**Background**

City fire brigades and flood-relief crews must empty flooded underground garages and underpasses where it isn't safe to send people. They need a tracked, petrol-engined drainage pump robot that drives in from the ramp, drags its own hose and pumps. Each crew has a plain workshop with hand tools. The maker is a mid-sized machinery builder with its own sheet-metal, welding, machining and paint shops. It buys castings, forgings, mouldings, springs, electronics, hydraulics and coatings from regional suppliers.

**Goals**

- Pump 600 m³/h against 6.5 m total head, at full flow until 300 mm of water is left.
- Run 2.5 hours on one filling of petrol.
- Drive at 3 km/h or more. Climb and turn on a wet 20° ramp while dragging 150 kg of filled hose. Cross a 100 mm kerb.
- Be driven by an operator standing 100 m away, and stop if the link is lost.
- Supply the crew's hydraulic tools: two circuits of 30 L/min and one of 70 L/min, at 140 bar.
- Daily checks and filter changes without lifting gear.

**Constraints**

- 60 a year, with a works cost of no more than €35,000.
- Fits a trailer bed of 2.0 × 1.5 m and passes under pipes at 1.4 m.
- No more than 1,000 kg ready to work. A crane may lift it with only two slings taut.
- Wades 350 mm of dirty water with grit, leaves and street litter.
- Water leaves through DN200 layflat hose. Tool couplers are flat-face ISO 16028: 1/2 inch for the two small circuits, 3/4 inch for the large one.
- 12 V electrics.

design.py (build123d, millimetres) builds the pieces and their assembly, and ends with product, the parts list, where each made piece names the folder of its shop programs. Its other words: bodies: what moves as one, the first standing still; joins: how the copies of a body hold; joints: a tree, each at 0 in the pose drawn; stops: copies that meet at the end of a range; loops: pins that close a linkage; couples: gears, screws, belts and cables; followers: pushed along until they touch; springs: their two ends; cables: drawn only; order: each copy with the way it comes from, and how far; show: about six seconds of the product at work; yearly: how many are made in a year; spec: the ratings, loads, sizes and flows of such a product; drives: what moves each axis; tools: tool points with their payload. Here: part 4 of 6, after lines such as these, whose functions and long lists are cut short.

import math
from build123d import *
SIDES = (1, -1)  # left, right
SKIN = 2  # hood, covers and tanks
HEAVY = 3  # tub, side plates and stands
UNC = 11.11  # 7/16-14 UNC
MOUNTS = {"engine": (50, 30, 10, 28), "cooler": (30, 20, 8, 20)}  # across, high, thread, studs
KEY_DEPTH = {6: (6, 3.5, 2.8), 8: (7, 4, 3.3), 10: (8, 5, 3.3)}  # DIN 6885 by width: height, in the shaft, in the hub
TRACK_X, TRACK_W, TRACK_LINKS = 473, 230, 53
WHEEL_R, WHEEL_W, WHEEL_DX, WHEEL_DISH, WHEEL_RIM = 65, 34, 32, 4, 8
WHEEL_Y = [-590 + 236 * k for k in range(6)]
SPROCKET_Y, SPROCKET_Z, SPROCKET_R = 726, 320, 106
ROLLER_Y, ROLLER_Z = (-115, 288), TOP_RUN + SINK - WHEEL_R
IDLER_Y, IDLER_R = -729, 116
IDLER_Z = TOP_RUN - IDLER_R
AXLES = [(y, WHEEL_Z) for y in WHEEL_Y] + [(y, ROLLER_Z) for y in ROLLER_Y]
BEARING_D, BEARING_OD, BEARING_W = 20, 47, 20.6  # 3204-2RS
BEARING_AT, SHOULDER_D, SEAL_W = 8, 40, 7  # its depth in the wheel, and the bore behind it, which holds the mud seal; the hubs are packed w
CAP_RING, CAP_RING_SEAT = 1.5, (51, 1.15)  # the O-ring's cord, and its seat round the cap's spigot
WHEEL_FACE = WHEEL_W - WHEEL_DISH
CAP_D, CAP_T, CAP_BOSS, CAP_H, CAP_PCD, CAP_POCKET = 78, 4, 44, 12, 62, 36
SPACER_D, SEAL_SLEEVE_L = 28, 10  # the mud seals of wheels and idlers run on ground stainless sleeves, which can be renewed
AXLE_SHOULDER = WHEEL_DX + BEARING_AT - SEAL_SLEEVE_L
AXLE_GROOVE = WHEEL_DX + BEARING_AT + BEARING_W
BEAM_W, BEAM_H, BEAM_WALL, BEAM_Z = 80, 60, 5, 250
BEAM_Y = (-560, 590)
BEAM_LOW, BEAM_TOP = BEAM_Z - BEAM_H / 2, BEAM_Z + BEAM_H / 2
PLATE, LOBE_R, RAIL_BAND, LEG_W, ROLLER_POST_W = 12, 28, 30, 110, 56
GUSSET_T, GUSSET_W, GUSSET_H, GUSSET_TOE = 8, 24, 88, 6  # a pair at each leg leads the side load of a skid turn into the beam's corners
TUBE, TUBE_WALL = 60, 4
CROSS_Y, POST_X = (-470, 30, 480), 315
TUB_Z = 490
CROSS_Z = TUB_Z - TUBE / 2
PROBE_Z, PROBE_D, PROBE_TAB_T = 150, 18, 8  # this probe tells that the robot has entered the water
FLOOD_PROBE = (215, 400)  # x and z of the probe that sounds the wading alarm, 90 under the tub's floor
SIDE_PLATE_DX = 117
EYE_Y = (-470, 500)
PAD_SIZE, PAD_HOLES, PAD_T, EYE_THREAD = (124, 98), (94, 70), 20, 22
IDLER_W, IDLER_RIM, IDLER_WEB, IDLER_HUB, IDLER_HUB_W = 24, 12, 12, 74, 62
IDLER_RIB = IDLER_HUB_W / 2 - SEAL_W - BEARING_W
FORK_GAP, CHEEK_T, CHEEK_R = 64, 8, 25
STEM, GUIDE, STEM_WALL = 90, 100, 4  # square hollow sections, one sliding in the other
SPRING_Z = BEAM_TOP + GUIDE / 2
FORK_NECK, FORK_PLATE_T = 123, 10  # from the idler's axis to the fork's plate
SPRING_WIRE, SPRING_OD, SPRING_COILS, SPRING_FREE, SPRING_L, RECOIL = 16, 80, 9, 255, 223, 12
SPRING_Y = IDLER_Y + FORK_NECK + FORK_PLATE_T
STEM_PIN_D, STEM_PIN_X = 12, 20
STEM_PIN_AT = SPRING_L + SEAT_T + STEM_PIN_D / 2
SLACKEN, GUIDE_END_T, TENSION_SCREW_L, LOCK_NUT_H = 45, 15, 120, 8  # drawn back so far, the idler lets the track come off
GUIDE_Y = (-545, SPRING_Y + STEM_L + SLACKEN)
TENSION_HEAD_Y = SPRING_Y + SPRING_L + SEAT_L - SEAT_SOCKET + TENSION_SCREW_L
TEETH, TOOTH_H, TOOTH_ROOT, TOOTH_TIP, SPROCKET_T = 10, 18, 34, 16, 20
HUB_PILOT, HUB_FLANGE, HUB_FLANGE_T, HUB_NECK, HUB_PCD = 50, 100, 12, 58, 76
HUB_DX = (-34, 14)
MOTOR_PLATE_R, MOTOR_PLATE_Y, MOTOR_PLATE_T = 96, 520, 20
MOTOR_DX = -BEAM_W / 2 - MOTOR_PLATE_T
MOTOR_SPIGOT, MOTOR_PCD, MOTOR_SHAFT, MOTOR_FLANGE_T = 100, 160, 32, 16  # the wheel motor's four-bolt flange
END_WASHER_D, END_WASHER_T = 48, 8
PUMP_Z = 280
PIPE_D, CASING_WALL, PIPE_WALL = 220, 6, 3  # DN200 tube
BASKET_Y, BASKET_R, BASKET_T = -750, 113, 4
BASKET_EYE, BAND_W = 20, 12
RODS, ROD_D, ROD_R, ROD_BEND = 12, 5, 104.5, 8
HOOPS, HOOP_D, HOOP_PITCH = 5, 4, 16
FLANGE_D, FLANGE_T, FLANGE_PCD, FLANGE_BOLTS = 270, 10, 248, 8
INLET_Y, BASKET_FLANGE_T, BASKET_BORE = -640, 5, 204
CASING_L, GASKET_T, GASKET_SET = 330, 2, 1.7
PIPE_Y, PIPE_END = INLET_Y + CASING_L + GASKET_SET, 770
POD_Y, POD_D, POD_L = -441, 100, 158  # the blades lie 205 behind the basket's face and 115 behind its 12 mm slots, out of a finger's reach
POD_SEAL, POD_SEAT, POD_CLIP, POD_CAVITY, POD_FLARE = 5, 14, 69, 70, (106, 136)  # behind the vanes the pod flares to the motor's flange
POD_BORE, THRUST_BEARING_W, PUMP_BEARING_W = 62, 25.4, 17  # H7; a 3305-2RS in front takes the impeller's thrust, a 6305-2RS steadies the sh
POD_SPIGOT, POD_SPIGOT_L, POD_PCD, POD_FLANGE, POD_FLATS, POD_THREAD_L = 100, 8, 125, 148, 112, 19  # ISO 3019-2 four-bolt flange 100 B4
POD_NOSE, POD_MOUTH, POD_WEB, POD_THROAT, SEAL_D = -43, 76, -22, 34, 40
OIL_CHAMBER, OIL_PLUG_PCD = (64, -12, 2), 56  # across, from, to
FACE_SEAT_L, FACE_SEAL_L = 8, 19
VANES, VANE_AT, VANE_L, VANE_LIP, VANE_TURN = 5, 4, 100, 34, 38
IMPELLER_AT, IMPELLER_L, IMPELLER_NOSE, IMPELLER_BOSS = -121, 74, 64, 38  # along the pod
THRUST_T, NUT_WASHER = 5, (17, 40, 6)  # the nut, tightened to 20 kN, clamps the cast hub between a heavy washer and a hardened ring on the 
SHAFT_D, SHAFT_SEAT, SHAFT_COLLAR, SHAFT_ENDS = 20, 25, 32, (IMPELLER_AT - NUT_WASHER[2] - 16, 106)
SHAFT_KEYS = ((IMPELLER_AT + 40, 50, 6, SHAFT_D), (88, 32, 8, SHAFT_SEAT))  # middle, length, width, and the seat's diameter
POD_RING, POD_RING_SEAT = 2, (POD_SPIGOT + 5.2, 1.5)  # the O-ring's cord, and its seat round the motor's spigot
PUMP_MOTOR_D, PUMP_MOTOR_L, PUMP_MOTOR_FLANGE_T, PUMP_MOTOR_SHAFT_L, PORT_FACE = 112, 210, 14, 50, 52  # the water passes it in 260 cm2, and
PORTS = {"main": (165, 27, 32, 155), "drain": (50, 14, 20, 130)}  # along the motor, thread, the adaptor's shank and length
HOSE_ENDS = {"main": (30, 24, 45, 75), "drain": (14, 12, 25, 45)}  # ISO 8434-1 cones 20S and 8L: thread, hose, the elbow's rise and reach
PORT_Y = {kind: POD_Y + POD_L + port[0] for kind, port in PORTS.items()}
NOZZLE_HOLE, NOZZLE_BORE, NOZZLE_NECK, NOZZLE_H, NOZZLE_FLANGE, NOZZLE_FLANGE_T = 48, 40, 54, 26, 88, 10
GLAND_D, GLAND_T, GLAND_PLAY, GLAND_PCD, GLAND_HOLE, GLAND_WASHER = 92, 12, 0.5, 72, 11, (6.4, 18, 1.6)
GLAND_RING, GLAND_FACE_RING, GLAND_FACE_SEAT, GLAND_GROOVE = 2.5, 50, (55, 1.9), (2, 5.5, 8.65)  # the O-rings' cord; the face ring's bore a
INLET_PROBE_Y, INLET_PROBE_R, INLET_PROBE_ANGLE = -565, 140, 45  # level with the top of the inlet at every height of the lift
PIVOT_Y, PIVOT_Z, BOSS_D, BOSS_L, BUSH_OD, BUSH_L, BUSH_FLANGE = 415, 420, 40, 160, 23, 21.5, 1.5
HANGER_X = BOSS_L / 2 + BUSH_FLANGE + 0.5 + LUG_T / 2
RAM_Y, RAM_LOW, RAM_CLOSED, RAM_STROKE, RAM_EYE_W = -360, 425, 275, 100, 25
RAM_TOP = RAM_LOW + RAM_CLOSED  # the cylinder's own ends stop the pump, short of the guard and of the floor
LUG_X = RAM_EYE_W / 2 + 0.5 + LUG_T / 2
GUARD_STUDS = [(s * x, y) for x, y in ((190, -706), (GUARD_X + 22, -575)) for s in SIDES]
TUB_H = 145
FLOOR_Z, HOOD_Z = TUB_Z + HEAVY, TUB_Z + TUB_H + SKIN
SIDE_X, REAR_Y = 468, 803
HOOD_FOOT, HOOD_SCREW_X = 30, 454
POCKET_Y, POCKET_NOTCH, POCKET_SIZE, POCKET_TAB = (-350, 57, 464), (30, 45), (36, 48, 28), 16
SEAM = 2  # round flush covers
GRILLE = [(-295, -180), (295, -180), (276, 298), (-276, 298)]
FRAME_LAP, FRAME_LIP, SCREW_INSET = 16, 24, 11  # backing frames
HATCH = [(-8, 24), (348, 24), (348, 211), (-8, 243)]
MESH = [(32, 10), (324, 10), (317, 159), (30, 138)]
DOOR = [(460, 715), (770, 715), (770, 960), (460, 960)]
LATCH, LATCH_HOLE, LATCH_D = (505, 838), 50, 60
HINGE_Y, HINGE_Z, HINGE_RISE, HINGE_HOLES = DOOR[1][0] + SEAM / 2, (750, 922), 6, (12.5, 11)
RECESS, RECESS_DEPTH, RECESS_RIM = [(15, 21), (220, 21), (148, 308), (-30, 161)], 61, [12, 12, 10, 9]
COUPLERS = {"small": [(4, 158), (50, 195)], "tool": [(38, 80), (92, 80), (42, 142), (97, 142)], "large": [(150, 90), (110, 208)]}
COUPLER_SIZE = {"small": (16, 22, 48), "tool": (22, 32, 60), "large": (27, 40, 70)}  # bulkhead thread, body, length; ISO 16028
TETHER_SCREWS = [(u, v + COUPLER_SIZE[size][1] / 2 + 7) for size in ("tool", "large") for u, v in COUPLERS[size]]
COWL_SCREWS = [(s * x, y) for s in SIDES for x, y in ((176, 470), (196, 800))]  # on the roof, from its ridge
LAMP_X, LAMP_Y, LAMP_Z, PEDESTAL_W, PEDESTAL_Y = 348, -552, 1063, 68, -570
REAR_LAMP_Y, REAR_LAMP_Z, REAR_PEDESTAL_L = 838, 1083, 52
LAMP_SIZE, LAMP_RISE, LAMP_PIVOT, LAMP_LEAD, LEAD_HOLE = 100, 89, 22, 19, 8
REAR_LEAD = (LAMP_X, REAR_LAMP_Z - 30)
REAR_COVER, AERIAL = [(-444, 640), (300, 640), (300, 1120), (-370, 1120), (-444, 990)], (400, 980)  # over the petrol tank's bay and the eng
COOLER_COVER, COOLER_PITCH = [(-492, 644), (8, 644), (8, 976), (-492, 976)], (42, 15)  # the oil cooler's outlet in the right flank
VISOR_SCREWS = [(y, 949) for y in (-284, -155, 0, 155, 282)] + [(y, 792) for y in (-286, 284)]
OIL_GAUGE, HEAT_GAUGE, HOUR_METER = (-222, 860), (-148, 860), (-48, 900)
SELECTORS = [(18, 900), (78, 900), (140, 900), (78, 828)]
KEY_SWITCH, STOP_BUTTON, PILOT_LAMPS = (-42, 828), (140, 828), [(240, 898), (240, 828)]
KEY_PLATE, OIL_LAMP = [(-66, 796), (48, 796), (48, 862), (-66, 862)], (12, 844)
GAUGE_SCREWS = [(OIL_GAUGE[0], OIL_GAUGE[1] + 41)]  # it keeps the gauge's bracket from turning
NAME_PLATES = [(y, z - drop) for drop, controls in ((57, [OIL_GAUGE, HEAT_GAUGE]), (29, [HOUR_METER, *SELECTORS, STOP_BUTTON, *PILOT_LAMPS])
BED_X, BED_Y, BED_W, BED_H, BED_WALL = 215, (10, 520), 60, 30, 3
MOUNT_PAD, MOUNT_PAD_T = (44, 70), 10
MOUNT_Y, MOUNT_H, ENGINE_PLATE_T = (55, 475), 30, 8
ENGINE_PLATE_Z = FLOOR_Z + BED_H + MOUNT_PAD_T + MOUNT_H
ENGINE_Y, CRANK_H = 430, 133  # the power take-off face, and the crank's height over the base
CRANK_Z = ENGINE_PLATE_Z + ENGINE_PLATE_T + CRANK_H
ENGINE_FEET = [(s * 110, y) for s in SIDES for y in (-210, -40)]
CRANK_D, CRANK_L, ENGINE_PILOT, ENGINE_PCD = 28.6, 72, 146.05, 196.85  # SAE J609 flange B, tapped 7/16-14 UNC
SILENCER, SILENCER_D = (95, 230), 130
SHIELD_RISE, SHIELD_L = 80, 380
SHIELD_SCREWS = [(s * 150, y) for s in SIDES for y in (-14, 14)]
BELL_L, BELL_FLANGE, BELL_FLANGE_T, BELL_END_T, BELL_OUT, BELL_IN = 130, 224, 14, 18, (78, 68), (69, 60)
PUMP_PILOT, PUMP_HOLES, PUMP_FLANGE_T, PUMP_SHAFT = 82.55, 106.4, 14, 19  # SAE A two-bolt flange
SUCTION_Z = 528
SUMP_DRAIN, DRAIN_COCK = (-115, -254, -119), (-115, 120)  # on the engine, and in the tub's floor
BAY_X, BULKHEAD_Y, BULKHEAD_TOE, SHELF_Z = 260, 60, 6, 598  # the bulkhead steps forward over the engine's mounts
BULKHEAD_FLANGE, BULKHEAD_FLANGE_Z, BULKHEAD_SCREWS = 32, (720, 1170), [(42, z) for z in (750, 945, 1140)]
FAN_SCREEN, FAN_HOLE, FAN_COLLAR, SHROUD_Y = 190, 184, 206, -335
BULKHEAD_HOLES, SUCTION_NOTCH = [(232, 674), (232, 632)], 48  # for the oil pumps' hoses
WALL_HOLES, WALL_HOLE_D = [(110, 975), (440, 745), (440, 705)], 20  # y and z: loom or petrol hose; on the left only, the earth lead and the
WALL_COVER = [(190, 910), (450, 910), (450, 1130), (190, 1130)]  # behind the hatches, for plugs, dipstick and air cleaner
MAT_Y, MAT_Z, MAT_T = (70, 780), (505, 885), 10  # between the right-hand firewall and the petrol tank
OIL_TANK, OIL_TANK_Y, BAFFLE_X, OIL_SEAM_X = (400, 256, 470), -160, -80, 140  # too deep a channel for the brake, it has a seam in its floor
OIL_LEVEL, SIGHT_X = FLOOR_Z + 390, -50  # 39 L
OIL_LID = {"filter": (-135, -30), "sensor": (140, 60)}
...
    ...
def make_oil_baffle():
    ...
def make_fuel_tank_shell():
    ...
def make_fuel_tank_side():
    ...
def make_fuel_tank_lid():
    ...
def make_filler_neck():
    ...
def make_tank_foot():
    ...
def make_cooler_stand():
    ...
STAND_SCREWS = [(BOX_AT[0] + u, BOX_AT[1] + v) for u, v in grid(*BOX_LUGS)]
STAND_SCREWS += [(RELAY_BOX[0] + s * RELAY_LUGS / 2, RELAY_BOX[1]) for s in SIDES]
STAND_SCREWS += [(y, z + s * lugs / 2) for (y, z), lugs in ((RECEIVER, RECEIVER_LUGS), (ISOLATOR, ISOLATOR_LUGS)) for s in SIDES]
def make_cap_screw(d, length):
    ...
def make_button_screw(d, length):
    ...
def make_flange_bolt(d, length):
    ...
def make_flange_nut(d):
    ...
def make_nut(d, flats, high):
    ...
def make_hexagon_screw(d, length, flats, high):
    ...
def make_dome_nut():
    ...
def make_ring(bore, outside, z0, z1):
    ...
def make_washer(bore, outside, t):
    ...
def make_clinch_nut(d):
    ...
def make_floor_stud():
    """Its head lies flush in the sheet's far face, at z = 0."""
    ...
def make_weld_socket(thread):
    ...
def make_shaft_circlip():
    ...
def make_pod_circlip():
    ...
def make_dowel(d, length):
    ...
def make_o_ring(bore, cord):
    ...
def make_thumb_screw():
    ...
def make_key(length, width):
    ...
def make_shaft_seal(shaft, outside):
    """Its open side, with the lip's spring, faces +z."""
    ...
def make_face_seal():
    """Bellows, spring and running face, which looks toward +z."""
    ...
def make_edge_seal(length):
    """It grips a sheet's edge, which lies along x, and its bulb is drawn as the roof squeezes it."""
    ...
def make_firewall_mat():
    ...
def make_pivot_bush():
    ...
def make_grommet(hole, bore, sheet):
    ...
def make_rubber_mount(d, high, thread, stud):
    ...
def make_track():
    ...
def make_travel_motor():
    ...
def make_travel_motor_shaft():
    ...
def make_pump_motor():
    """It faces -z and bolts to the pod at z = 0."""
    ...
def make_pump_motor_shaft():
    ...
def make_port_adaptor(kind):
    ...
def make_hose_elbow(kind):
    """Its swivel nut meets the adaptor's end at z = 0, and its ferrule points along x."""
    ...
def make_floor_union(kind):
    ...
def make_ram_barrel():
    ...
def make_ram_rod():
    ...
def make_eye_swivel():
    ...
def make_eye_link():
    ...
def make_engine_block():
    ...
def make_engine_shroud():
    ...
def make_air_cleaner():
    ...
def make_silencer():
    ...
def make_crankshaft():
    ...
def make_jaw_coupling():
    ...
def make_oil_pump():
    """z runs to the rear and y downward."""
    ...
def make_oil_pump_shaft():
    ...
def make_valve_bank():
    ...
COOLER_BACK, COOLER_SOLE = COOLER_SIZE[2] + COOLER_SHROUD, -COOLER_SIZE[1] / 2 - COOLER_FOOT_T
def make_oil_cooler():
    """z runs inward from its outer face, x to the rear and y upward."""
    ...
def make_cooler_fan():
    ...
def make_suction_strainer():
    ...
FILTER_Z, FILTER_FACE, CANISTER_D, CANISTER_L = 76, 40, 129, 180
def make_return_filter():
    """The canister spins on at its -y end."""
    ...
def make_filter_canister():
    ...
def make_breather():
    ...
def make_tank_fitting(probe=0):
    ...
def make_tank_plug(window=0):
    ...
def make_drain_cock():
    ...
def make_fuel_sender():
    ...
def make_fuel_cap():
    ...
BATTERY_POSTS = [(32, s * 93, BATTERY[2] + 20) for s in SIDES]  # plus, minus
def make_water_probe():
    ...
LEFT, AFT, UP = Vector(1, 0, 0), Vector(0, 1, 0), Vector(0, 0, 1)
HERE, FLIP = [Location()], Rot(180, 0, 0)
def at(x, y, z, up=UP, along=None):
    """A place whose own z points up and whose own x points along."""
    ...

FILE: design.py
def track(dx, y, z, up=LEFT, along=None):
    return [at(s * (TRACK_X + dx), y, z, up, along) for s in SIDES]


def outward(dx, y, z, along=None):
    return [at(s * (TRACK_X + dx), y, z, LEFT * s, along or AFT * s) for s in SIDES]


def each(places, points, z=0):
    return [place * Pos(*p, z) for place in places for p in points]


def lifted(places, z):
    return each(places, [(0, 0)], z)


def under(places, z):
    """On the far side of what is z thick, facing the other way."""
    return [place * FLIP for place in lifted(places, -z)]


def paired(places, z):
    return [place * way * Pos(0, 0, z) for place in places for way in (Location(), FLIP)]


def around(place, count):
    return [place * Rot(0, 0, 360 * k / count) for k in range(count)]


def pump(y):
    return [at(0, y, PUMP_Z, AFT)]


def facet(plane, points=((0, 0),), w=0):
    return each([plane.location], points, w)


def both_facets(plane, points, w):
    return [Plane(flip(on(plane, *p, w)), x_dir=flip(plane.x_dir), z_dir=flip(plane.z_dir)).location for flip in (Vector, other) for p in points]


def on_floor(points, z=FLOOR_Z):
    return each(HERE, points, z)


AXLE_PLACES = [at(s * TRACK_X, y, z, LEFT) for s in SIDES for y, z in AXLES]
WHEELS = paired(AXLE_PLACES, WHEEL_DX)
IDLERS = track(0, IDLER_Y, IDLER_Z)
HUBS, MOTORS = outward(0, SPROCKET_Y, SPROCKET_Z, UP), outward(MOTOR_DX, SPROCKET_Y, SPROCKET_Z, -AFT)
PADS = [at(s * (TRACK_X + SIDE_PLATE_DX), y, BEAM_Z, LEFT * s, AFT * s) for s in SIDES for y in EYE_Y]
SEAT_Y = SPRING_Y + SPRING_L
POD = pump(POD_Y)
PIPE_SOCKETS = [at(s * PIPE_D / 2, PORT_Y[kind], PUMP_Z, LEFT * s, -AFT) for kind, s in PIPE_PORTS]
GLANDS, ADAPTORS = lifted(PIPE_SOCKETS, NOZZLE_H), lifted(PIPE_SOCKETS, PORT_FACE - PIPE_D / 2)
KEYS = [POD[0] * at(d / 2 - KEY_DEPTH[width][1], 0, z, LEFT, UP) for z, _, width, d in SHAFT_KEYS]
INLET_PROBE = [pump(INLET_PROBE_Y)[0] * Rot(0, 0, -INLET_PROBE_ANGLE) * Pos(INLET_PROBE_R, 0, 0) * FLIP]
PIVOT, RAM_PINS = [at(0, PIVOT_Y, PIVOT_Z, LEFT)], [at(0, RAM_Y, z, LEFT) for z in (RAM_TOP, RAM_LOW)]
ENGINE, CRANK = [Pos(0, ENGINE_Y, CRANK_Z)], [at(0, ENGINE_Y, CRANK_Z, AFT)]
ENGINE_MOUNTS = on_floor([(s * BED_X, y) for s in SIDES for y in MOUNT_Y], FLOOR_Z + BED_H + MOUNT_PAD_T)
SHIELD = [at(0, ENGINE_Y + SILENCER[0], CRANK_Z + SILENCER[1], UP, AFT)]
OIL_FLOOR, OIL_SIDES = [Pos(0, OIL_TANK_Y, FLOOR_Z)], [OIL_TANK_Y + s * (OIL_TANK[1] + SKIN) / 2 for s in (-1, 1)]
OIL_TOP, FUEL_TOP = [Pos(0, OIL_TANK_Y, OIL_LID_Z + HEAVY)], [at(*FUEL_TANK_AT, FUEL_LID_Z + HEAVY, UP, AFT)]
SUCTION = [at(0, OIL_SIDES[1] + SKIN / 2, SUCTION_Z, AFT)]
DRAINS = [at(x, OIL_SIDES[0] - SKIN / 2, DRAIN_Z, -AFT) for x in DRAIN_X]
OIL_NECK = [at(OIL_NECK_AT[0], OIL_SIDES[0] - SKIN / 2, OIL_NECK_AT[1], SLOPE.z_dir, -SLOPE.y_dir)]
FILTER = each(OIL_TOP, [OIL_LID["filter"]], SOCKET_H)
CONTROL_BOX = facet(STAND, [BOX_AT])
BOX_GLANDS = [place * Rot(0, -90, 0) for place in each(CONTROL_BOX, [(-BOX[0] / 2, v) for v in GLANDS_V], GLAND_Z)]
HOOD_BOLTS = on_floor([(s * HOOD_SCREW_X, y) for s in SIDES for y in POCKET_Y], HOOD_Z)
GRILLE_SCREWS = facet(SLOPE, inset(GRILLE, SCREW_INSET), SKIN)
HATCH_SCREWS = both_facets(SHOULDER, inset(HATCH, SCREW_INSET), SKIN)
MESH_SCREWS = both_facets(NOSE, inset(MESH, SCREW_INSET), 2 * SKIN)
COOLER, COOLER_SCREWS = [at(*COOLER_AT, LEFT)], under(facet(RIGHT_SIDE, inset(COOLER_COVER, SCREW_INSET)), SKIN)
COUPLER_PLATE = facet(RECESS_BACK, w=-SKIN)
COUPLER_AT = {size: each(COUPLER_PLATE, COUPLERS[size]) for size in COUPLERS}
LAMPS = [Pos(s * LAMP_X, LAMP_Y, LAMP_Z) for s in SIDES] + [Pos(LAMP_X, REAR_LAMP_Y, REAR_LAMP_Z) * Rot(0, 0, 180)]
LAMP_PIVOTS = [place * at(20, 0, LAMP_PIVOT, LEFT) for place in LAMPS]
HINGES = facet(SIDE, [(HINGE_Y, z) for z in HINGE_Z], SKIN + HINGE_RISE)
LATCH_AT, AERIAL_AT = facet(SIDE, [LATCH], SKIN), under(facet(BACK, [AERIAL]), 0)
PROBE = [at(x, CROSS_Y[0] - TUBE / 2 - PROBE_TAB_T, z, -AFT, along) for (x, z), along in (((POST_X, PROBE_Z), LEFT), (FLOOD_PROBE, -UP))]
TANK_COVER, PLUG_SOCKETS = each(OIL_TOP, [CLEAN_OUT], CLEAN_OUT_T), under(on_floor(TANK_DRAINS), 0)
SIGHT, COCK = [at(SIGHT_X, OIL_SIDES[0] - SKIN / 2, OIL_LEVEL, -AFT)], under(on_floor([DRAIN_COCK]), HEAVY)
WALL = Plane((BAY_X, 0, 0), x_dir=AFT, z_dir=LEFT)  # the left-hand firewall's inner face
WALL_SCREWS = both_facets(WALL, inset(WALL_COVER, SCREW_INSET), 2 * SKIN)
WALL_EDGE = [Vector(0, *WALL_TOP[k]) for k in (0, 2)]


def panel(*points):
    return facet(SIDE, points, 2 * SKIN)


PLACES = {
    # Frame
    "Track beam": track(0, BEAM_Y[0], BEAM_Z, AFT),
    "Wheel rail": track(0, 0, 0),
    "Leg gusset": [at(s * TRACK_X + t * PLATE / 2, min(max(y, BEAM_Y[0] + GUSSET_T), BEAM_Y[1] - GUSSET_T), BEAM_LOW, -AFT * t, LEFT * t) for s in SIDES for t in SIDES for y in WHEEL_Y],
    "Roller post": [at(s * TRACK_X, y, ROLLER_Z, LEFT) for s in SIDES for y in ROLLER_Y],
    "Wheel axle": AXLE_PLACES,
    "Motor plate": [at(s * (TRACK_X + MOTOR_DX + MOTOR_PLATE_T / 2), SPROCKET_Y, SPROCKET_Z, LEFT) for s in SIDES],
    "Beam cap": [at(s * TRACK_X, BEAM_Y[1] + GUSSET_T / 2, BEAM_Z, -AFT * s, LEFT * s) for s in SIDES],
    "Fork guide": track(0, GUIDE_Y[0], SPRING_Z, AFT),
    "Guide end": track(0, GUIDE_Y[1], SPRING_Z, AFT),
    "Eye arm": lifted(PADS, -SIDE_PLATE_DX),
    "Eye pad": PADS,
    "Cross tube": [at(0, y, CROSS_Z, LEFT, UP) for y in CROSS_Y],
    "Crush sleeve": on_floor(TUB_BOLTS, TUB_Z),
    "Frame post": [at(s * POST_X, y, BEAM_Z, UP, LEFT * s) for s in SIDES for y in CROSS_Y],
    "Frame stub": [at(s * POST_X, y, BEAM_Z, LEFT * s, -UP) for s in SIDES for y in CROSS_Y],
    "Pivot hanger": [at(s * HANGER_X, PIVOT_Y, PIVOT_Z, LEFT) for s in SIDES],
    "Ram gallows": [at(s * LUG_X, RAM_Y, RAM_TOP, LEFT) for s in SIDES],
    "Probe tab": lifted(PROBE, -PROBE_TAB_T),
    "Water probe": PROBE + INLET_PROBE,
    "Probe nut": under(PROBE + INLET_PROBE, PROBE_TAB_T),
    # Running gear
    "Seal sleeve": paired(AXLE_PLACES, AXLE_SHOULDER),
    "Road wheel": WHEELS,
    "Wheel bearing inner ring": lifted(WHEELS, BEARING_AT),
    "Wheel bearing outer ring": lifted(WHEELS, BEARING_AT),
    "Wheel circlip": paired(AXLE_PLACES, AXLE_GROOVE),
    "Wheel seal": lifted(WHEELS, 0.5),
    "Cap ring": lifted(WHEELS, WHEEL_FACE - CAP_RING_SEAT[1] / 2),
    "Hub cap": lifted(WHEELS, WHEEL_FACE),
    "Hub cap screw": each(WHEELS, ring(3, CAP_PCD), WHEEL_FACE + CAP_T),
    "Idler": IDLERS,
    "Idler axle": IDLERS,
    "Idler bearing inner ring": paired(IDLERS, IDLER_RIB),
    "Idler bearing outer ring": paired(IDLERS, IDLER_RIB),
    "Idler spacer": paired(IDLERS, IDLER_RIB + BEARING_W),
    "Idler seal": under(paired(IDLERS, IDLER_HUB_W / 2), 0),
    "Idler bolt": paired(IDLERS, FORK_GAP / 2 + CHEEK_T),
    "Fork cheek": [place * Pos(0, 0, s * (FORK_GAP + CHEEK_T) / 2) for place in IDLERS for s in SIDES],
    "Fork plate": track(0, IDLER_Y + FORK_NECK, SPRING_Z, AFT),
    "Fork stem": track(0, SPRING_Y, SPRING_Z, AFT),
    "Recoil stop": track(0, SPRING_Y, SPRING_Z, AFT),
    "Stem pin": each(track(0, SPRING_Y + STEM_PIN_AT, SPRING_Z, UP), [(s * STEM_PIN_X, 0) for s in SIDES], -STEM / 2),
    "Recoil spring": track(0, SPRING_Y, SPRING_Z, AFT),
    "Spring seat": track(0, SEAT_Y, SPRING_Z, AFT),
    "Tension screw": track(0, TENSION_HEAD_Y, SPRING_Z, AFT),
    "Tension lock nut": track(0, GUIDE_Y[1] + GUIDE_END_T, SPRING_Z, AFT),
    "Travel motor": MOTORS,
    "Travel motor shaft": lifted(HUBS, MOTOR_DX),
    "Travel motor bolt": under(each(MOTORS, ring(4, MOTOR_PCD, 45)), MOTOR_FLANGE_T),
    "Sprocket hub": HUBS,
    "Sprocket": HUBS,
    "Sprocket bolt": each(HUBS, ring(6, HUB_PCD), SPROCKET_T / 2),
    "End washer": lifted(HUBS, HUB_DX[1]),
    "Hub bolt": lifted(HUBS, HUB_DX[1] + END_WASHER_T),
    "Track": track(0, 0, 0),
    "Side plate": [at(s * (TRACK_X + SIDE_PLATE_DX + HEAVY / 2), 0, 0, LEFT) for s in SIDES],
    "Side plate screw": each(PADS, grid(*PAD_HOLES), HEAVY),
    "Lifting eye": lifted(PADS, HEAVY),
    "Lifting eye link": lifted(PADS, HEAVY),
    # Water pump and lift
    "Basket face": pump(BASKET_Y),
    "Basket band": pump(BASKET_Y + BASKET_T),
    "Basket rod": around(*pump(BASKET_Y + BASKET_T + ROD_D / 2), RODS),
    "Basket hoop": [place for k in range(HOOPS) for place in pump(BASKET_Y + BASKET_T + BAND_W + HOOP_PITCH * (k + 1))],
    "Basket flange": pump(INLET_Y - BASKET_FLANGE_T),
    "Basket screw": under(each(pump(INLET_Y), FLANGE_HOLES), BASKET_FLANGE_T),
    "Pump casing": pump(INLET_Y),
    "Inlet tab": lifted(INLET_PROBE, -PROBE_TAB_T),
    "Casing flange": pump(INLET_Y) + pump(INLET_Y + CASING_L - FLANGE_T),
    "Guide vane": around(*pump(POD_Y + VANE_AT), VANES),
    "Bearing pod": POD,
    "Shaft seal": under(POD, -POD_SEAL - SEAL_W),
    "Face seal seat": lifted(POD, FACE_SEAT_AT),
    "Face seal": lifted(POD, FACE_SEAT_AT - FACE_SEAL_L),
    "Oil chamber plug": under(each(POD, ring(2, OIL_PLUG_PCD, 90)), -POD_WEB),
    "Pod ring": lifted(POD, POD_L - POD_RING_SEAT[1] / 2),
    "Thrust bearing inner ring": lifted(POD, POD_SEAT),
    "Thrust bearing outer ring": lifted(POD, POD_SEAT),
    "Pump bearing inner ring": lifted(POD, COLLAR_AT[1]),
    "Pump bearing outer ring": lifted(POD, COLLAR_AT[1]),
    "Pod circlip": lifted(POD, POD_CLIP),
    "Pump shaft": POD,
    "Impeller key": KEYS[:1],
    "Sleeve key": KEYS[1:],
    "Thrust ring": lifted(POD, IMPELLER_END),
    "Impeller": lifted(POD, IMPELLER_AT),
    "Impeller washer": under(POD, -IMPELLER_AT),
    "Impeller nut": under(POD, NUT_WASHER[2] - IMPELLER_AT),
    "Shaft sleeve": POD,
    "Pump motor": lifted(POD, POD_L),
    "Pump motor shaft": lifted(POD, POD_L),
    "Pump motor screw": each(POD, ring(4, POD_PCD, 45), POD_L + PUMP_MOTOR_FLANGE_T),
    "Pump gasket": pump(INLET_Y + CASING_L - (GASKET_T - GASKET_SET) / 2),
    "Pipe flange": pump(PIPE_Y),
    "Pipe screw": each(pump(PIPE_Y), FLANGE_HOLES, FLANGE_T),
    "Discharge pipe": pump(PIPE_Y),
    "Hose tail": pump(PIPE_END),
    "Pipe socket": PIPE_SOCKETS,
    "Hose gland": GLANDS[:2],
    "Leak gland": GLANDS[2:],
    "Gland face ring": lifted(GLANDS, GLAND_FACE_SEAT[1] / 2),
    "Hose gland ring": lifted(GLANDS[:2], sum(GLAND_GROOVE[1:]) / 2),
    "Leak gland ring": lifted(GLANDS[2:], sum(GLAND_GROOVE[1:]) / 2),
    "Gland washer": each(GLANDS, GLAND_HOLES, GLAND_T),
    "Gland screw": each(GLANDS, GLAND_HOLES, GLAND_T + GLAND_WASHER[2]),
    "Port adaptor": ADAPTORS[:2],
    "Leak adaptor": ADAPTORS[2:],
    "Port elbow": lifted(ADAPTORS[:2], PORTS["main"][3]),
    "Leak elbow": lifted(ADAPTORS[2:], PORTS["drain"][3]),
    "Pivot saddle": [at(0, PIVOT_Y, PUMP_Z, -AFT)],
    "Pivot boss": PIVOT,
    "Pivot bush": paired(PIVOT, BOSS_L / 2),
    "Pivot pin": PIVOT,
    "Ram lug": [at(s * LUG_X, RAM_Y, RAM_LOW, LEFT) for s in SIDES],
    "Ram pin": RAM_PINS,
    "Pin circlip": paired(PIVOT, PIVOT_GRIP) + paired(RAM_PINS, RAM_GRIP),
    "Lift cylinder": [at(0, RAM_Y, RAM_TOP, -UP)],
    "Lift cylinder rod": [at(0, RAM_Y, RAM_TOP, -UP)],
    # Tub
    "Tub": HERE,
    "Tub nose": HERE,
    "Screw pocket": [at(s * TUB_X, y, TUB_Z + TUB_H - SKIN - POCKET_SIZE[1] / 2, LEFT * s, AFT * s) for s in SIDES for y in POCKET_Y],
    "Engine bed": [at(s * BED_X, BED_Y[0], FLOOR_Z + BED_H / 2, AFT) for s in SIDES],
    "Mount pad": lifted(ENGINE_MOUNTS, -MOUNT_PAD_T),
    "Floor stud": on_floor(FLOOR_STUDS, TUB_Z) + under(on_floor(GUARD_STUDS), 0),
    "Tub bolt": on_floor(TUB_BOLTS),
    "Tub nut": under(on_floor(TUB_BOLTS), HEAVY + TUBE),
    "Floor grommet": on_floor([*HOSE_HOLES, PROBE_HOLE]),
    "Hose union": on_floor(UNIONS["main"]),
    "Hose union nut": under(on_floor(UNIONS["main"]), HEAVY),
    "Leak union": on_floor(UNIONS["drain"]),
    "Leak union nut": under(on_floor(UNIONS["drain"]), HEAVY),
    "Pump guard": HERE,
    "Guard nut": under(on_floor(GUARD_STUDS), 2 * HEAVY),
    "Drain cock": COCK,
    "Drain cock nut": under(COCK, HEAVY),
    "Earth nut": on_floor(EARTH_STUDS),
    # Engine bay
    "Firewall": [at(BAY_X + SKIN / 2, 0, 0, LEFT)],
    "Tank firewall": [at(-BAY_X - SKIN / 2, 0, 0, LEFT)],
    "Firewall clinch nut": under(WALL_SCREWS, 2 * SKIN) + both_facets(WALL, BULKHEAD_SCREWS, SKIN),
    "Firewall grommet": both_facets(WALL, WALL_HOLES, SKIN)[: len(WALL_HOLES) + 1],
    "Firewall mat": [at(-BAY_X - SKIN - MAT_T, 0, 0, LEFT)],
    "Firewall seal": [at(*(WALL_EDGE[0] + WALL_EDGE[1]) / 2 + LEFT * s * (BAY_X + SKIN / 2), ROOF.z_dir, ROOF.y_dir) for s in SIDES],
    "Firewall cover": [at(x, 0, 0, LEFT) for x in (BAY_X + SKIN, -BAY_X - 2 * SKIN)],
    "Firewall screw": WALL_SCREWS,
    "Bulkhead": HERE,
    "Bulkhead screw": under(both_facets(WALL, BULKHEAD_SCREWS, 0), SKIN),
    "Bulkhead grommet": facet(BULKHEAD, BULKHEAD_HOLES, SKIN),
    "Bulkhead seal": [Pos(0, *WALL_TOP[1])],
    # Engine and oil pumps
    "Engine mount": ENGINE_MOUNTS,
    "Engine plate": [Pos(0, 0, ENGINE_PLATE_Z)],
    "Engine mount nut": lifted(ENGINE_MOUNTS, MOUNT_H + ENGINE_PLATE_T),
    "Engine": ENGINE,
    "Engine shroud": ENGINE,
    "Fan collar": [at(0, ENGINE_Y + SHROUD_Y, CRANK_Z, -AFT)],
    "Air cleaner": ENGINE,
    "Silencer": ENGINE,
    "Crankshaft": CRANK,
    "Engine bolt": under(each(ENGINE, ENGINE_FEET), CRANK_H + ENGINE_PLATE_T),
    "Heat shield": SHIELD,
    "Heat shield screw": each(SHIELD, [(y, x) for x, y in SHIELD_SCREWS], SHIELD_RISE + 1),
    "Jaw coupling": CRANK,
    "Bell housing": CRANK,
    "Bell housing bolt": each(CRANK, ring(4, ENGINE_PCD, 45), BELL_FLANGE_T),
    "Oil pump": lifted(CRANK, BELL_L),
    "Oil pump shaft": lifted(CRANK, BELL_L),
    "Oil pump bolt": each(CRANK, ring(2, PUMP_HOLES), BELL_L + PUMP_FLANGE_T),
    # Tanks and valves
    "Oil tank shell": OIL_FLOOR,
    "Oil tank side": OIL_FLOOR,
    "Oil tank front": [at(0, OIL_SIDES[0], FLOOR_Z, -AFT)],
    "Oil tank rear": [at(0, OIL_SIDES[1], FLOOR_Z, -AFT)],
    "Oil baffle": [at(BAFFLE_X, OIL_TANK_Y, FLOOR_Z + SKIN, LEFT)],
    "Oil tank lid": lifted(OIL_TOP, -HEAVY),
    "Oil neck": OIL_NECK,
    "Large socket": SUCTION + lifted(FILTER, -SOCKET_H) + lifted(OIL_NECK, OIL_NECK_L) + each(FUEL_TOP, [(FUEL_SENDER, 0)]),
    "Small socket": each(OIL_TOP, [OIL_LID["sensor"]]) + DRAINS + SIGHT + PLUG_SOCKETS,
    "Suction strainer": lifted(SUCTION, SOCKET_H),
    "Return filter": FILTER,
    "Filter canister": [FILTER[0] * at(0, -FILTER_FACE, FILTER_Z, -AFT)],
    "Filler breather": lifted(OIL_NECK, OIL_NECK_L + SOCKET_H),
    "Oil temperature sensor": each(OIL_TOP, [OIL_LID["sensor"]], SOCKET_H),
    "Drain union": lifted(DRAINS, SOCKET_H),
    "Sight glass": lifted(SIGHT, SOCKET_H),
    "Drain plug": lifted(PLUG_SOCKETS, SOCKET_H),
    "Tank ring": lifted(TANK_COVER, -CLEAN_OUT_T),
    "Tank gasket": lifted(TANK_COVER, (GASKET_SET - GASKET_T) / 2),
    "Tank cover": lifted(TANK_COVER, GASKET_SET),
    "Tank cover screw": each(TANK_COVER, CLEAN_OUT_HOLES, GASKET_SET + HEAVY),
    "Fuel tank shell": [at(*FUEL_TANK_AT, FLOOR_Z, UP, AFT)],
    "Fuel tank side": [at(FUEL_TANK_AT[0] + s * (FUEL_TANK[1] + SKIN) / 2, FUEL_TANK_AT[1], FLOOR_Z, LEFT) for s in SIDES],
    "Fuel tank lid": lifted(FUEL_TOP, -HEAVY),
    "Filler neck": [Pos(NECK_KNEE)],
    "Fuel cap": [at(*NECK_MOUTH, other(SHOULDER.z_dir), AFT)],
    "Fuel sender": each(FUEL_TOP, [(FUEL_SENDER, 0)], SOCKET_H),

    "Tank foot": [at(x, y - s * FOOT_HOLE, FLOOR_Z, UP, AFT * s) for (x, y), s in zip(OIL_STUDS + FUEL_STUDS, (-1, -1, 1, 1) * 2)],
    "Tank nut": on_floor(OIL_STUDS + FUEL_STUDS, FLOOR_Z + HEAVY),
    "Cooler stand": [at(COOLER_AT[0] + COOLER_FOOT_L / 2, COOLER_AT[1], FLOOR_Z, UP, AFT)],
    "Cooler stand nut": on_floor(COOLER_STUDS, FLOOR_Z + HEAVY),
    "Cooler mount": on_floor(COOLER_MOUNTS, COOLER_STAND_Z),
    "Cooler mount nut": under(on_floor(COOLER_MOUNTS, COOLER_STAND_Z), HEAVY),
    "Oil cooler": COOLER,
    "Cooler fan": lifted(COOLER, COOLER_BACK),
    "Valve bank": [Pos(0, VALVE_Y, FLOOR_Z)],
    "Valve bank nut": on_floor(VALVE_STUDS, FLOOR_Z + 8),
    # Battery and controls
    "Control stand": HERE,
    "Stand clinch nut": under(facet(STAND, STAND_SCREWS), HEAVY),
    "Stand nut": on_floor(STAND_STUDS, FLOOR_Z + HEAVY),
    "Battery": on_floor([BATTERY_AT], FLOOR_Z + HEAVY),
    "Terminal boot": each(on_floor([BATTERY_AT], FLOOR_Z + HEAVY), [BATTERY_POSTS[0][:2]], BATTERY_POSTS[0][2]),
    "Battery strap": [at(STRAP_STUDS[0][0], BATTERY_AT[1], FLOOR_Z + HEAVY, UP, AFT)],
    "Strap nut": on_floor(STRAP_STUDS, FLOOR_Z + HEAVY + STRAP_GAP + SKIN),
    "Control box": CONTROL_BOX,
    "Box gland": BOX_GLANDS,
    "Box gland nut": under(BOX_GLANDS, BOX_WALL),
    "Valve driver board": lifted(CONTROL_BOX, BOARD_Z),
    "Board screw": each(CONTROL_BOX, grid(*BOARD_HOLES), BOARD_Z + BOARD_T),
    "Control box lid": lifted(CONTROL_BOX, BOX[2]),
    "Lid screw": each(CONTROL_BOX, grid(*BOX_SCREWS), BOX[2] + BOX_LID),
    "Fuse and relay box": facet(STAND, [RELAY_BOX]),
    "Radio receiver": facet(STAND, [RECEIVER]),
    "Battery isolator": facet(STAND, [ISOLATOR]),
    "Stand screw": facet(STAND, STAND_SCREWS, LUG_PLATE),
    # Hood
    "Hood top": HERE,
    "Left flank": HERE,
    "Right flank": HERE,
    "Hood nose": HERE,
    "Left corner": facet(CORNER),
    "Right corner": facet(turned_over(CORNER)),
    "Hood back": facet(BACK),
    "Coupler recess": facet(RECESS_BACK),
    "Recess wall": [through(*[on(RECESS_BACK, *RECESS[k], w) for k, w in ((1, -SKIN), (2, -SKIN), (1, 0))]).location],
    "Grille frame": facet(SLOPE, w=-SKIN),
    "Hatch frame": facet(SHOULDER, w=-SKIN) + facet(turned_over(SHOULDER), w=SKIN),
    "Door stop": facet(SIDE, [(DOOR[0][0] - SEAM, (DOOR[1][1] + DOOR[2][1]) / 2)], -SKIN),
    "Lamp pedestal": LAMPS[:2],
    "Rear pedestal": LAMPS[2:],
    "Hood clinch nut": HOOD_BOLTS,
    "Hood screw": under(HOOD_BOLTS, 2 * SKIN),
    "Grille": facet(SLOPE),
    "Grille screw": GRILLE_SCREWS,
    "Grille clinch nut": under(GRILLE_SCREWS, 2 * SKIN),
    "Service hatch": facet(SHOULDER),
    "Filler hatch": facet(turned_over(SHOULDER)),
    "Filler grommet": [at(*other(on(SHOULDER, *FILLER, SKIN)), other(SHOULDER.z_dir), AFT)],
    "Rear cover": facet(BACK, w=-SKIN),
    "Rear cover screw": under(facet(BACK, inset(REAR_COVER, SCREW_INSET)), SKIN),
    "Rear clinch nut": facet(BACK, inset(REAR_COVER, SCREW_INSET), SKIN),
    "Hatch screw": HATCH_SCREWS,
    "Hatch clinch nut": under(HATCH_SCREWS, 2 * SKIN),
    "Nose mesh": facet(NOSE, w=SKIN) + facet(turned_over(NOSE), w=-SKIN),
    "Mesh screw": MESH_SCREWS,
    "Mesh clinch nut": under(MESH_SCREWS, 2 * SKIN),
    "Cowl": HERE,
    "Cowl grommet": facet(COWL_FRONT, [(0, COWL_EYE_V)], SKIN),
    "Stack grommet": facet(ROOF, [(0, STACK.Y)], SKIN),
    "Cowl clinch nut": facet(ROOF, COWL_SCREWS, 2 * SKIN),
    "Cowl screw": under(facet(ROOF, COWL_SCREWS), 0),
    "Cooler cover": facet(RIGHT_SIDE, w=-SKIN),
    "Cooler duct": facet(RIGHT_SIDE),
    "Cooler screw": COOLER_SCREWS,
    "Cooler clinch nut": under(COOLER_SCREWS, 2 * SKIN),
    "Coupler stud": under(each(COUPLER_PLATE, COUPLER_STUDS), 0),
    "Coupler plate": COUPLER_PLATE,
    "Coupler plate nut": under(each(COUPLER_PLATE, COUPLER_STUDS), HEAVY),
    "Tether screw": each(COUPLER_PLATE, TETHER_SCREWS),
    **{f"{size.title()} {part}": COUPLER_AT[size] for size in COUPLERS for part in ("coupler", "dust cap")},
    **{f"{size.title()} bulkhead nut": under(COUPLER_AT[size], HEAVY) for size in COUPLERS},
    "Lamp clinch nut": under(LAMPS, SKIN),
    "Lead grommet": each(LAMPS, [(0, LAMP_LEAD)]),
    "Back grommet": facet(BACK, [REAR_LEAD], SKIN),
    "Lamp bracket": LAMPS,
    "Lamp screw": lifted(LAMPS, 2),
    "Work lamp": LAMPS,
    "Lamp lens": LAMPS,
    "Lamp bolt": LAMP_PIVOTS,
    "Lamp nut": under(LAMP_PIVOTS, 40),
    "Aerial": AERIAL_AT,
    "Aerial nut": under(AERIAL_AT, SKIN),
    # Panel and door
    "Panel clinch nut": under(facet(SIDE, PANEL_SCREWS + VISOR_SCREWS + HINGE_SCREWS[1]), 0),
    "Gauge plate": facet(SIDE, w=SKIN),
    "Switch plate": facet(SIDE, w=SKIN),
    "Key plate": facet(SIDE, w=2 * SKIN),
    "Key plate screw": lifted(panel(*KEY_PLATE_SCREWS), 1),
    "Gauge screw": panel(*GAUGE_SCREWS),
    "Gauge screw nut": under(panel(*GAUGE_SCREWS), SKIN),
    "Key plate nut": under(panel(*KEY_PLATE_SCREWS), SKIN),
    "Legend plate": panel(*SELECTORS),
    "Name plate": panel(*NAME_PLATES) + [place for size in COUPLERS for place in each(COUPLER_AT[size], [(0, -COUPLER_SIZE[size][1] / 2 - 11)])],
    "Visor": facet(SIDE),
    "Panel screw": panel(*PANEL_SCREWS, *VISOR_SCREWS),
    "Oil pressure gauge": panel(OIL_GAUGE),
    "Oil pressure dial": panel(OIL_GAUGE),
    "Temperature gauge": panel(HEAT_GAUGE),
    "Temperature dial": panel(HEAT_GAUGE),
    "Hour meter": panel(HOUR_METER),
    "Meter nut": under(panel(OIL_GAUGE, HEAT_GAUGE), SKIN),
    "Hour meter nut": under(panel(HOUR_METER), SKIN),
    "Selector switch": lifted(panel(*SELECTORS), 1),
    "Selector knob": lifted(panel(*SELECTORS), 1),
    "Stop button": panel(STOP_BUTTON),
    "Stop button head": panel(STOP_BUTTON),
    "Key switch": lifted(panel(KEY_SWITCH), 1),
    "Ignition key": lifted(panel(KEY_SWITCH), 1),
    "Selector contacts": under(panel(*SELECTORS), SKIN),
    "Stop contacts": under(panel(STOP_BUTTON), SKIN),
    "Key contacts": under(panel(KEY_SWITCH), SKIN),
    "Pilot lamp": panel(*PILOT_LAMPS) + lifted(panel(OIL_LAMP), 1),
    "Pilot lamp nut": under(panel(*PILOT_LAMPS, OIL_LAMP), SKIN),
    "Door": facet(SIDE),
    "Door clinch nut": under(facet(SIDE, HINGE_SCREWS[-1]), 0),
    "Hinge": HINGES,
    "Hinge leaf": HINGES,
    "Hinge screw": facet(SIDE, HINGE_SCREWS[1] + HINGE_SCREWS[-1], SKIN + 4),
    "Latch cup": LATCH_AT,
    "Latch nut": under(LATCH_AT, SKIN),
    "Latch knob": LATCH_AT,
    "Latch cam": LATCH_AT,
    "Latch screw": under(LATCH_AT, 21.2),
}


def placed(name, piece):
    return [place * piece for place in PLACES[name]]


if __name__ == "__main__":
    assembly = Compound(children=[
        *placed("Track beam", make_track_beam()),  # Track beam
        *placed("Wheel rail", make_wheel_rail()),  # Wheel rail
        *placed("Leg gusset", make_leg_gusset()),  # Leg gusset
        *placed("Roller post", make_roller_post()),  # Roller post
        *placed("Wheel axle", make_wheel_axle()),  # Wheel axle
        *placed("Motor plate", make_motor_plate()),  # Motor plate
        *placed("Beam cap", make_beam_cap()),  # Beam cap
        *placed("Fork guide", make_fork_guide()),  # Fork guide
        *placed("Guide end", make_guide_end()),  # Guide end
        *placed("Eye arm", make_eye_arm()),  # Eye arm
        *placed("Eye pad", make_eye_pad()),  # Eye pad
        *placed("Cross tube", make_cross_tube()),  # Cross tube
        *placed("Crush sleeve", make_crush_sleeve()),  # Crush sleeve
        *placed("Frame post", make_frame_post()),  # Frame post
        *placed("Frame stub", make_frame_stub()),  # Frame stub
        *placed("Pivot hanger", make_pivot_hanger()),  # Pivot hanger
        *placed("Ram gallows", make_ram_gallows()),  # Ram gallows
        *placed("Probe tab", make_probe_tab()),  # Probe tab
        *placed("Water probe", make_water_probe()),  # Water probe
        *placed("Probe nut", make_nut(PROBE_D, 24, 4)),  # Probe nut
        *placed("Seal sleeve", make_seal_sleeve()),  # Seal sleeve
        *placed("Road wheel", make_road_wheel()),  # Road wheel
        *placed("Wheel bearing inner ring", make_ring(BEARING_D, 28, 0, BEARING_W)),  # Wheel bearing inner ring
        *placed("Wheel bearing outer ring", make_ring(28.1, BEARING_OD, 0, BEARING_W)),  # Wheel bearing outer ring
        *placed("Wheel circlip", make_shaft_circlip()),  # Wheel circlip
        *placed("Wheel seal", make_shaft_seal(SPACER_D, SHOULDER_D)),  # Wheel seal
        *placed("Cap ring", make_o_ring(BEARING_OD, CAP_RING)),  # Cap ring
        *placed("Hub cap", make_hub_cap()),  # Hub cap
        *placed("Hub cap screw", make_button_screw(5, 12)),  # Hub cap screw
        *placed("Idler", make_idler()),  # Idler
        *placed("Idler axle", make_idler_axle()),  # Idler axle
        *placed("Idler bearing inner ring", make_ring(BEARING_D, 28, 0, BEARING_W)),  # Idler bearing inner ring
        *placed("Idler bearing outer ring", make_ring(28.1, BEARING_OD, 0, BEARING_W)),  # Idler bearing outer ring
        *placed("Idler spacer", make_ring(BEARING_D + 0.1, SPACER_D, 0, FORK_GAP / 2 - IDLER_RIB - BEARING_W)),  # Idler spacer
        *placed("Idler seal", make_shaft_seal(SPACER_D, BEARING_OD)),  # Idler seal
        *placed("Idler bolt", make_flange_bolt(10, 25)),  # Idler bolt
        *placed("Fork cheek", make_fork_cheek()),  # Fork cheek
        *placed("Fork plate", make_fork_plate()),  # Fork plate
        *placed("Fork stem", make_fork_stem()),  # Fork stem
        *placed("Recoil stop", make_recoil_stop()),  # Recoil stop
        *placed("Stem pin", make_dowel(STEM_PIN_D, STEM)),  # Stem pin
        *placed("Recoil spring", make_recoil_spring()),  # Recoil spring
        *placed("Spring seat", make_spring_seat()),  # Spring seat
        *placed("Tension screw", make_hexagon_screw(16, TENSION_SCREW_L, 24, 10)),  # Tension screw
        *placed("Tension lock nut", make_nut(16, 24, LOCK_NUT_H)),  # Tension lock nut
        *placed("Travel motor", make_travel_motor()),  # Travel motor
        *placed("Travel motor shaft", make_travel_motor_shaft()),  # Travel motor shaft
        *placed("Travel motor bolt", make_flange_bolt(12, 35)),  # Travel motor bolt
        *placed("Sprocket hub", make_sprocket_hub()),  # Sprocket hub
        *placed("Sprocket", make_sprocket()),  # Sprocket
        *placed("Sprocket bolt", make_flange_bolt(10, 30)),  # Sprocket bolt
        *placed("End washer", make_end_washer()),  # End washer
        *placed("Hub bolt", make_flange_bolt(12, 30)),  # Hub bolt
        *placed("Track", make_track()),  # Track
        *placed("Side plate", make_side_plate()),  # Side plate
        *placed("Side plate screw", make_button_screw(8, 16)),  # Side plate screw
        *placed("Lifting eye", make_eye_swivel()),  # Lifting eye
        *placed("Lifting eye link", make_eye_link()),  # Lifting eye link
        *placed("Basket face", make_basket_face()),  # Basket face
        *placed("Basket band", make_basket_band()),  # Basket band
        *placed("Basket rod", make_basket_rod()),  # Basket rod
        *placed("Basket hoop", make_basket_hoop()),  # Basket hoop
        *placed("Basket flange", make_basket_flange()),  # Basket flange
        *placed("Basket screw", make_cap_screw(8, 16)),  # Basket screw
        *placed("Pump casing", make_pump_casing()),  # Pump casing
        *placed("Inlet tab", make_inlet_tab()),  # Inlet tab
        *placed("Casing flange", make_casing_flange()),  # Casing flange
        *placed("Guide vane", make_guide_vane()),  # Guide vane
        *placed("Bearing pod", make_bearing_pod()),  # Bearing pod
        *placed("Shaft seal", make_shaft_seal(SHAFT_SEAT, SEAL_D)),  # Shaft seal
        *placed("Face seal seat", make_ring(SHAFT_SEAT + 1.5, SEAL_D, 0, FACE_SEAT_L)),  # Face seal seat
        *placed("Face seal", make_face_seal()),  # Face seal
        *placed("Oil chamber plug", make_button_screw(8, 10)),  # Oil chamber plug
        *placed("Pod ring", make_o_ring(POD_SPIGOT, POD_RING)),  # Pod ring
        *placed("Thrust bearing inner ring", make_ring(SHAFT_SEAT, 36.8, 0, THRUST_BEARING_W)),  # Thrust bearing inner ring
        *placed("Thrust bearing outer ring", make_ring(36.9, POD_BORE, 0, THRUST_BEARING_W)),  # Thrust bearing outer ring
        *placed("Pump bearing inner ring", make_ring(SHAFT_SEAT, 36.8, 0, PUMP_BEARING_W)),  # Pump bearing inner ring
        *placed("Pump bearing outer ring", make_ring(36.9, POD_BORE, 0, PUMP_BEARING_W)),  # Pump bearing outer ring
        *placed("Pod circlip", make_pod_circlip()),  # Pod circlip
        *placed("Pump shaft", make_pump_shaft()),  # Pump shaft
        *placed("Impeller key", make_key(*SHAFT_KEYS[0][1:3])),  # Impeller key
        *placed("Sleeve key", make_key(*SHAFT_KEYS[1][1:3])),  # Sleeve key
        *placed("Thrust ring", make_thrust_ring()),  # Thrust ring
        *placed("Impeller", make_impeller()),  # Impeller
        *placed("Impeller washer", make_washer(*NUT_WASHER)),  # Impeller washer
        *placed("Impeller nut", make_dome_nut()),  # Impeller nut
        *placed("Shaft sleeve", make_shaft_sleeve()),  # Shaft sleeve
        *placed("Pump motor", make_pump_motor()),  # Pump motor
        *placed("Pump motor shaft", make_pump_motor_shaft()),  # Pump motor shaft
        *placed("Pump motor screw", make_cap_screw(10, 30)),  # Pump motor screw
        *placed("Pump gasket", make_pump_gasket()),  # Pump gasket
        *placed("Pipe flange", make_pipe_flange()),  # Pipe flange
        *placed("Pipe screw", make_cap_screw(8, 20)),  # Pipe screw
        *placed("Discharge pipe", make_discharge_pipe()),  # Discharge pipe
        *placed("Hose tail", make_hose_tail()),  # Hose tail
        *placed("Pipe socket", make_pipe_socket()),  # Pipe socket
        *placed("Hose gland", make_hose_gland()),  # Hose gland
        *placed("Leak gland", make_leak_gland()),  # Leak gland
        *placed("Gland face ring", make_o_ring(GLAND_FACE_RING, GLAND_RING)),  # Gland face ring
        *placed("Hose gland ring", make_o_ring(PORTS["main"][2], GLAND_RING)),  # Hose gland ring
        *placed("Leak gland ring", make_o_ring(PORTS["drain"][2], GLAND_RING)),  # Leak gland ring
        *placed("Gland washer", make_washer(*GLAND_WASHER)),  # Gland washer
        *placed("Gland screw", make_cap_screw(6, 25)),  # Gland screw
        *placed("Port adaptor", make_port_adaptor("main")),  # Port adaptor
        *placed("Leak adaptor", make_port_adaptor("drain")),  # Leak adaptor
        *placed("Port elbow", make_hose_elbow("main")),  # Port elbow
        *placed("Leak elbow", make_hose_elbow("drain")),  # Leak elbow
        *placed("Pivot saddle", make_pivot_saddle()),  # Pivot saddle
        *placed("Pivot boss", make_pivot_boss()),  # Pivot boss
        *placed("Pivot bush", make_pivot_bush()),  # Pivot bush
        *placed("Pivot pin", make_pivot_pin()),  # Pivot pin
        *placed("Ram lug", make_ram_lug()),  # Ram lug
        *placed("Ram pin", make_ram_pin()),  # Ram pin
        *placed("Pin circlip", make_shaft_circlip()),  # Pin circlip
        *placed("Lift cylinder", make_ram_barrel()),  # Lift cylinder
        *placed("Lift cylinder rod", make_ram_rod()),  # Lift cylinder rod
        *placed("Tub", make_tub()),  # Tub
        *placed("Tub nose", make_tub_nose()),  # Tub nose
        *placed("Screw pocket", make_screw_pocket()),  # Screw pocket
        *placed("Engine bed", make_engine_bed()),  # Engine bed
        *placed("Mount pad", make_mount_pad()),  # Mount pad
        *placed("Floor stud", make_floor_stud()),  # Floor stud
        *placed("Tub bolt", make_flange_bolt(10, 80)),  # Tub bolt
        *placed("Tub nut", make_flange_nut(10)),  # Tub nut
        *placed("Floor grommet", make_grommet(HOSE_HOLE_D, 20, HEAVY)),  # Floor grommet
        *placed("Hose union", make_floor_union("main")),  # Hose union
        *placed("Hose union nut", make_nut(HOSE_ENDS["main"][0], 41, 8)),  # Hose union nut
        *placed("Leak union", make_floor_union("drain")),  # Leak union
        *placed("Leak union nut", make_nut(HOSE_ENDS["drain"][0], 19, 8)),  # Leak union nut
        *placed("Pump guard", make_pump_guard()),  # Pump guard
        *placed("Guard nut", make_flange_nut(8)),  # Guard nut
        *placed("Drain cock", make_drain_cock()),  # Drain cock
        *placed("Drain cock nut", make_nut(20, 27, 7)),  # Drain cock nut
        *placed("Earth nut", make_flange_nut(8)),  # Earth nut
        *placed("Firewall", make_firewall()),  # Firewall
        *placed("Tank firewall", make_tank_firewall()),  # Tank firewall
        *placed("Firewall clinch nut", make_clinch_nut(5)),  # Firewall clinch nut
        *placed("Firewall grommet", make_grommet(WALL_HOLE_D, 12, SKIN)),  # Firewall grommet
        *placed("Firewall mat", make_firewall_mat()),  # Firewall mat
        *placed("Firewall seal", make_edge_seal(REAR_Y - BULKHEAD_TOE - 6)),  # Firewall seal
        *placed("Firewall cover", make_firewall_cover()),  # Firewall cover
        *placed("Firewall screw", make_thumb_screw()),  # Firewall screw
        *placed("Bulkhead", make_bulkhead()),  # Bulkhead
        *placed("Bulkhead screw", make_button_screw(5, 8)),  # Bulkhead screw
        *placed("Bulkhead grommet", make_grommet(HOSE_HOLE_D, 20, SKIN)),  # Bulkhead grommet
        *placed("Bulkhead seal", make_edge_seal(2 * BULKHEAD_X)),  # Bulkhead seal
        *placed("Engine mount", make_rubber_mount(*MOUNTS["engine"])),  # Engine mount
        *placed("Engine plate", make_engine_plate()),  # Engine plate
        *placed("Engine mount nut", make_flange_nut(10)),  # Engine mount nut
        *placed("Engine", make_engine_block()),  # Engine
        *placed("Engine shroud", make_engine_shroud()),  # Engine shroud
        *placed("Fan collar", make_ring(FAN_SCREEN - 0.5, FAN_COLLAR, 0, ENGINE_Y + SHROUD_Y - BULKHEAD_Y - SKIN + 0.5)),  # Fan collar
        *placed("Air cleaner", make_air_cleaner()),  # Air cleaner
        *placed("Silencer", make_silencer()),  # Silencer
        *placed("Crankshaft", make_crankshaft()),  # Crankshaft
        *placed("Engine bolt", make_flange_bolt(10, 30)),  # Engine bolt
        *placed("Heat shield", make_heat_shield()),  # Heat shield
        *placed("Heat shield screw", make_cap_screw(6, 12)),  # Heat shield screw
        *placed("Jaw coupling", make_jaw_coupling()),  # Jaw coupling
        *placed("Bell housing", make_bell_housing()),  # Bell housing
        *placed("Bell housing bolt", make_flange_bolt(UNC, 32)),  # Bell housing bolt
        *placed("Oil pump", make_oil_pump()),  # Oil pump
        *placed("Oil pump shaft", make_oil_pump_shaft()),  # Oil pump shaft
        *placed("Oil pump bolt", make_cap_screw(10, 30)),  # Oil pump bolt
        *placed("Oil tank shell", make_oil_tank_shell()),  # Oil tank shell
        *placed("Oil tank side", make_oil_tank_side()),  # Oil tank side
        *placed("Oil tank front", make_oil_tank_front()),  # Oil tank front
        *placed("Oil tank rear", make_oil_tank_rear()),  # Oil tank rear
        *placed("Oil baffle", make_oil_baffle()),  # Oil baffle
        *placed("Oil tank lid", make_oil_tank_lid()),  # Oil tank lid
        *placed("Oil neck", make_oil_neck()),  # Oil neck
        *placed("Large socket", make_weld_socket(42)),  # Large socket
        *placed("Small socket", make_weld_socket(20)),  # Small socket
        *placed("Suction strainer", make_suction_strainer()),  # Suction strainer
        *placed("Return filter", make_return_filter()),  # Return filter
        *placed("Filter canister", make_filter_canister()),  # Filter canister
        *placed("Filler breather", make_breather()),  # Filler breather
        *placed("Oil temperature sensor", make_tank_fitting(250)),  # Oil temperature sensor
        *placed("Drain union", make_tank_fitting()),  # Drain union
        *placed("Sight glass", make_tank_plug(16)),  # Sight glass
        *placed("Drain plug", make_tank_plug()),  # Drain plug
        *placed("Tank ring", make_tank_ring()),  # Tank ring
        *placed("Tank gasket", make_tank_gasket()),  # Tank gasket
        *placed("Tank cover", make_tank_cover()),  # Tank cover
        *placed("Tank cover screw", make_cap_screw(6, 12)),  # Tank cover screw
        *placed("Fuel tank shell", make_fuel_tank_shell()),  # Fuel tank shell
        *placed("Fuel tank side", make_fuel_tank_side()),  # Fuel tank side
        *placed("Fuel tank lid", make_fuel_tank_lid()),  # Fuel tank lid
        *placed("Filler neck", make_filler_neck()),  # Filler neck
        *placed("Fuel cap", make_fuel_cap()),  # Fuel cap
        *placed("Fuel sender", make_fuel_sender()),  # Fuel sender
        *placed("Tank foot", make_tank_foot()),  # Tank foot
        *placed("Tank nut", make_flange_nut(8)),  # Tank nut
        *placed("Cooler stand", make_cooler_stand()),  # Cooler stand
        *placed("Cooler stand nut", make_flange_nut(8)),  # Cooler stand nut
        *placed("Cooler mount", make_rubber_mount(*MOUNTS["cooler"])),  # Cooler mount
        *placed("Cooler mount nut", make_flange_nut(8)),  # Cooler mount nut
        *placed("Oil cooler", make_oil_cooler()),  # Oil cooler
        *placed("Cooler fan", make_cooler_fan()),  # Cooler fan
        *placed("Valve bank", make_valve_bank()),  # Valve bank
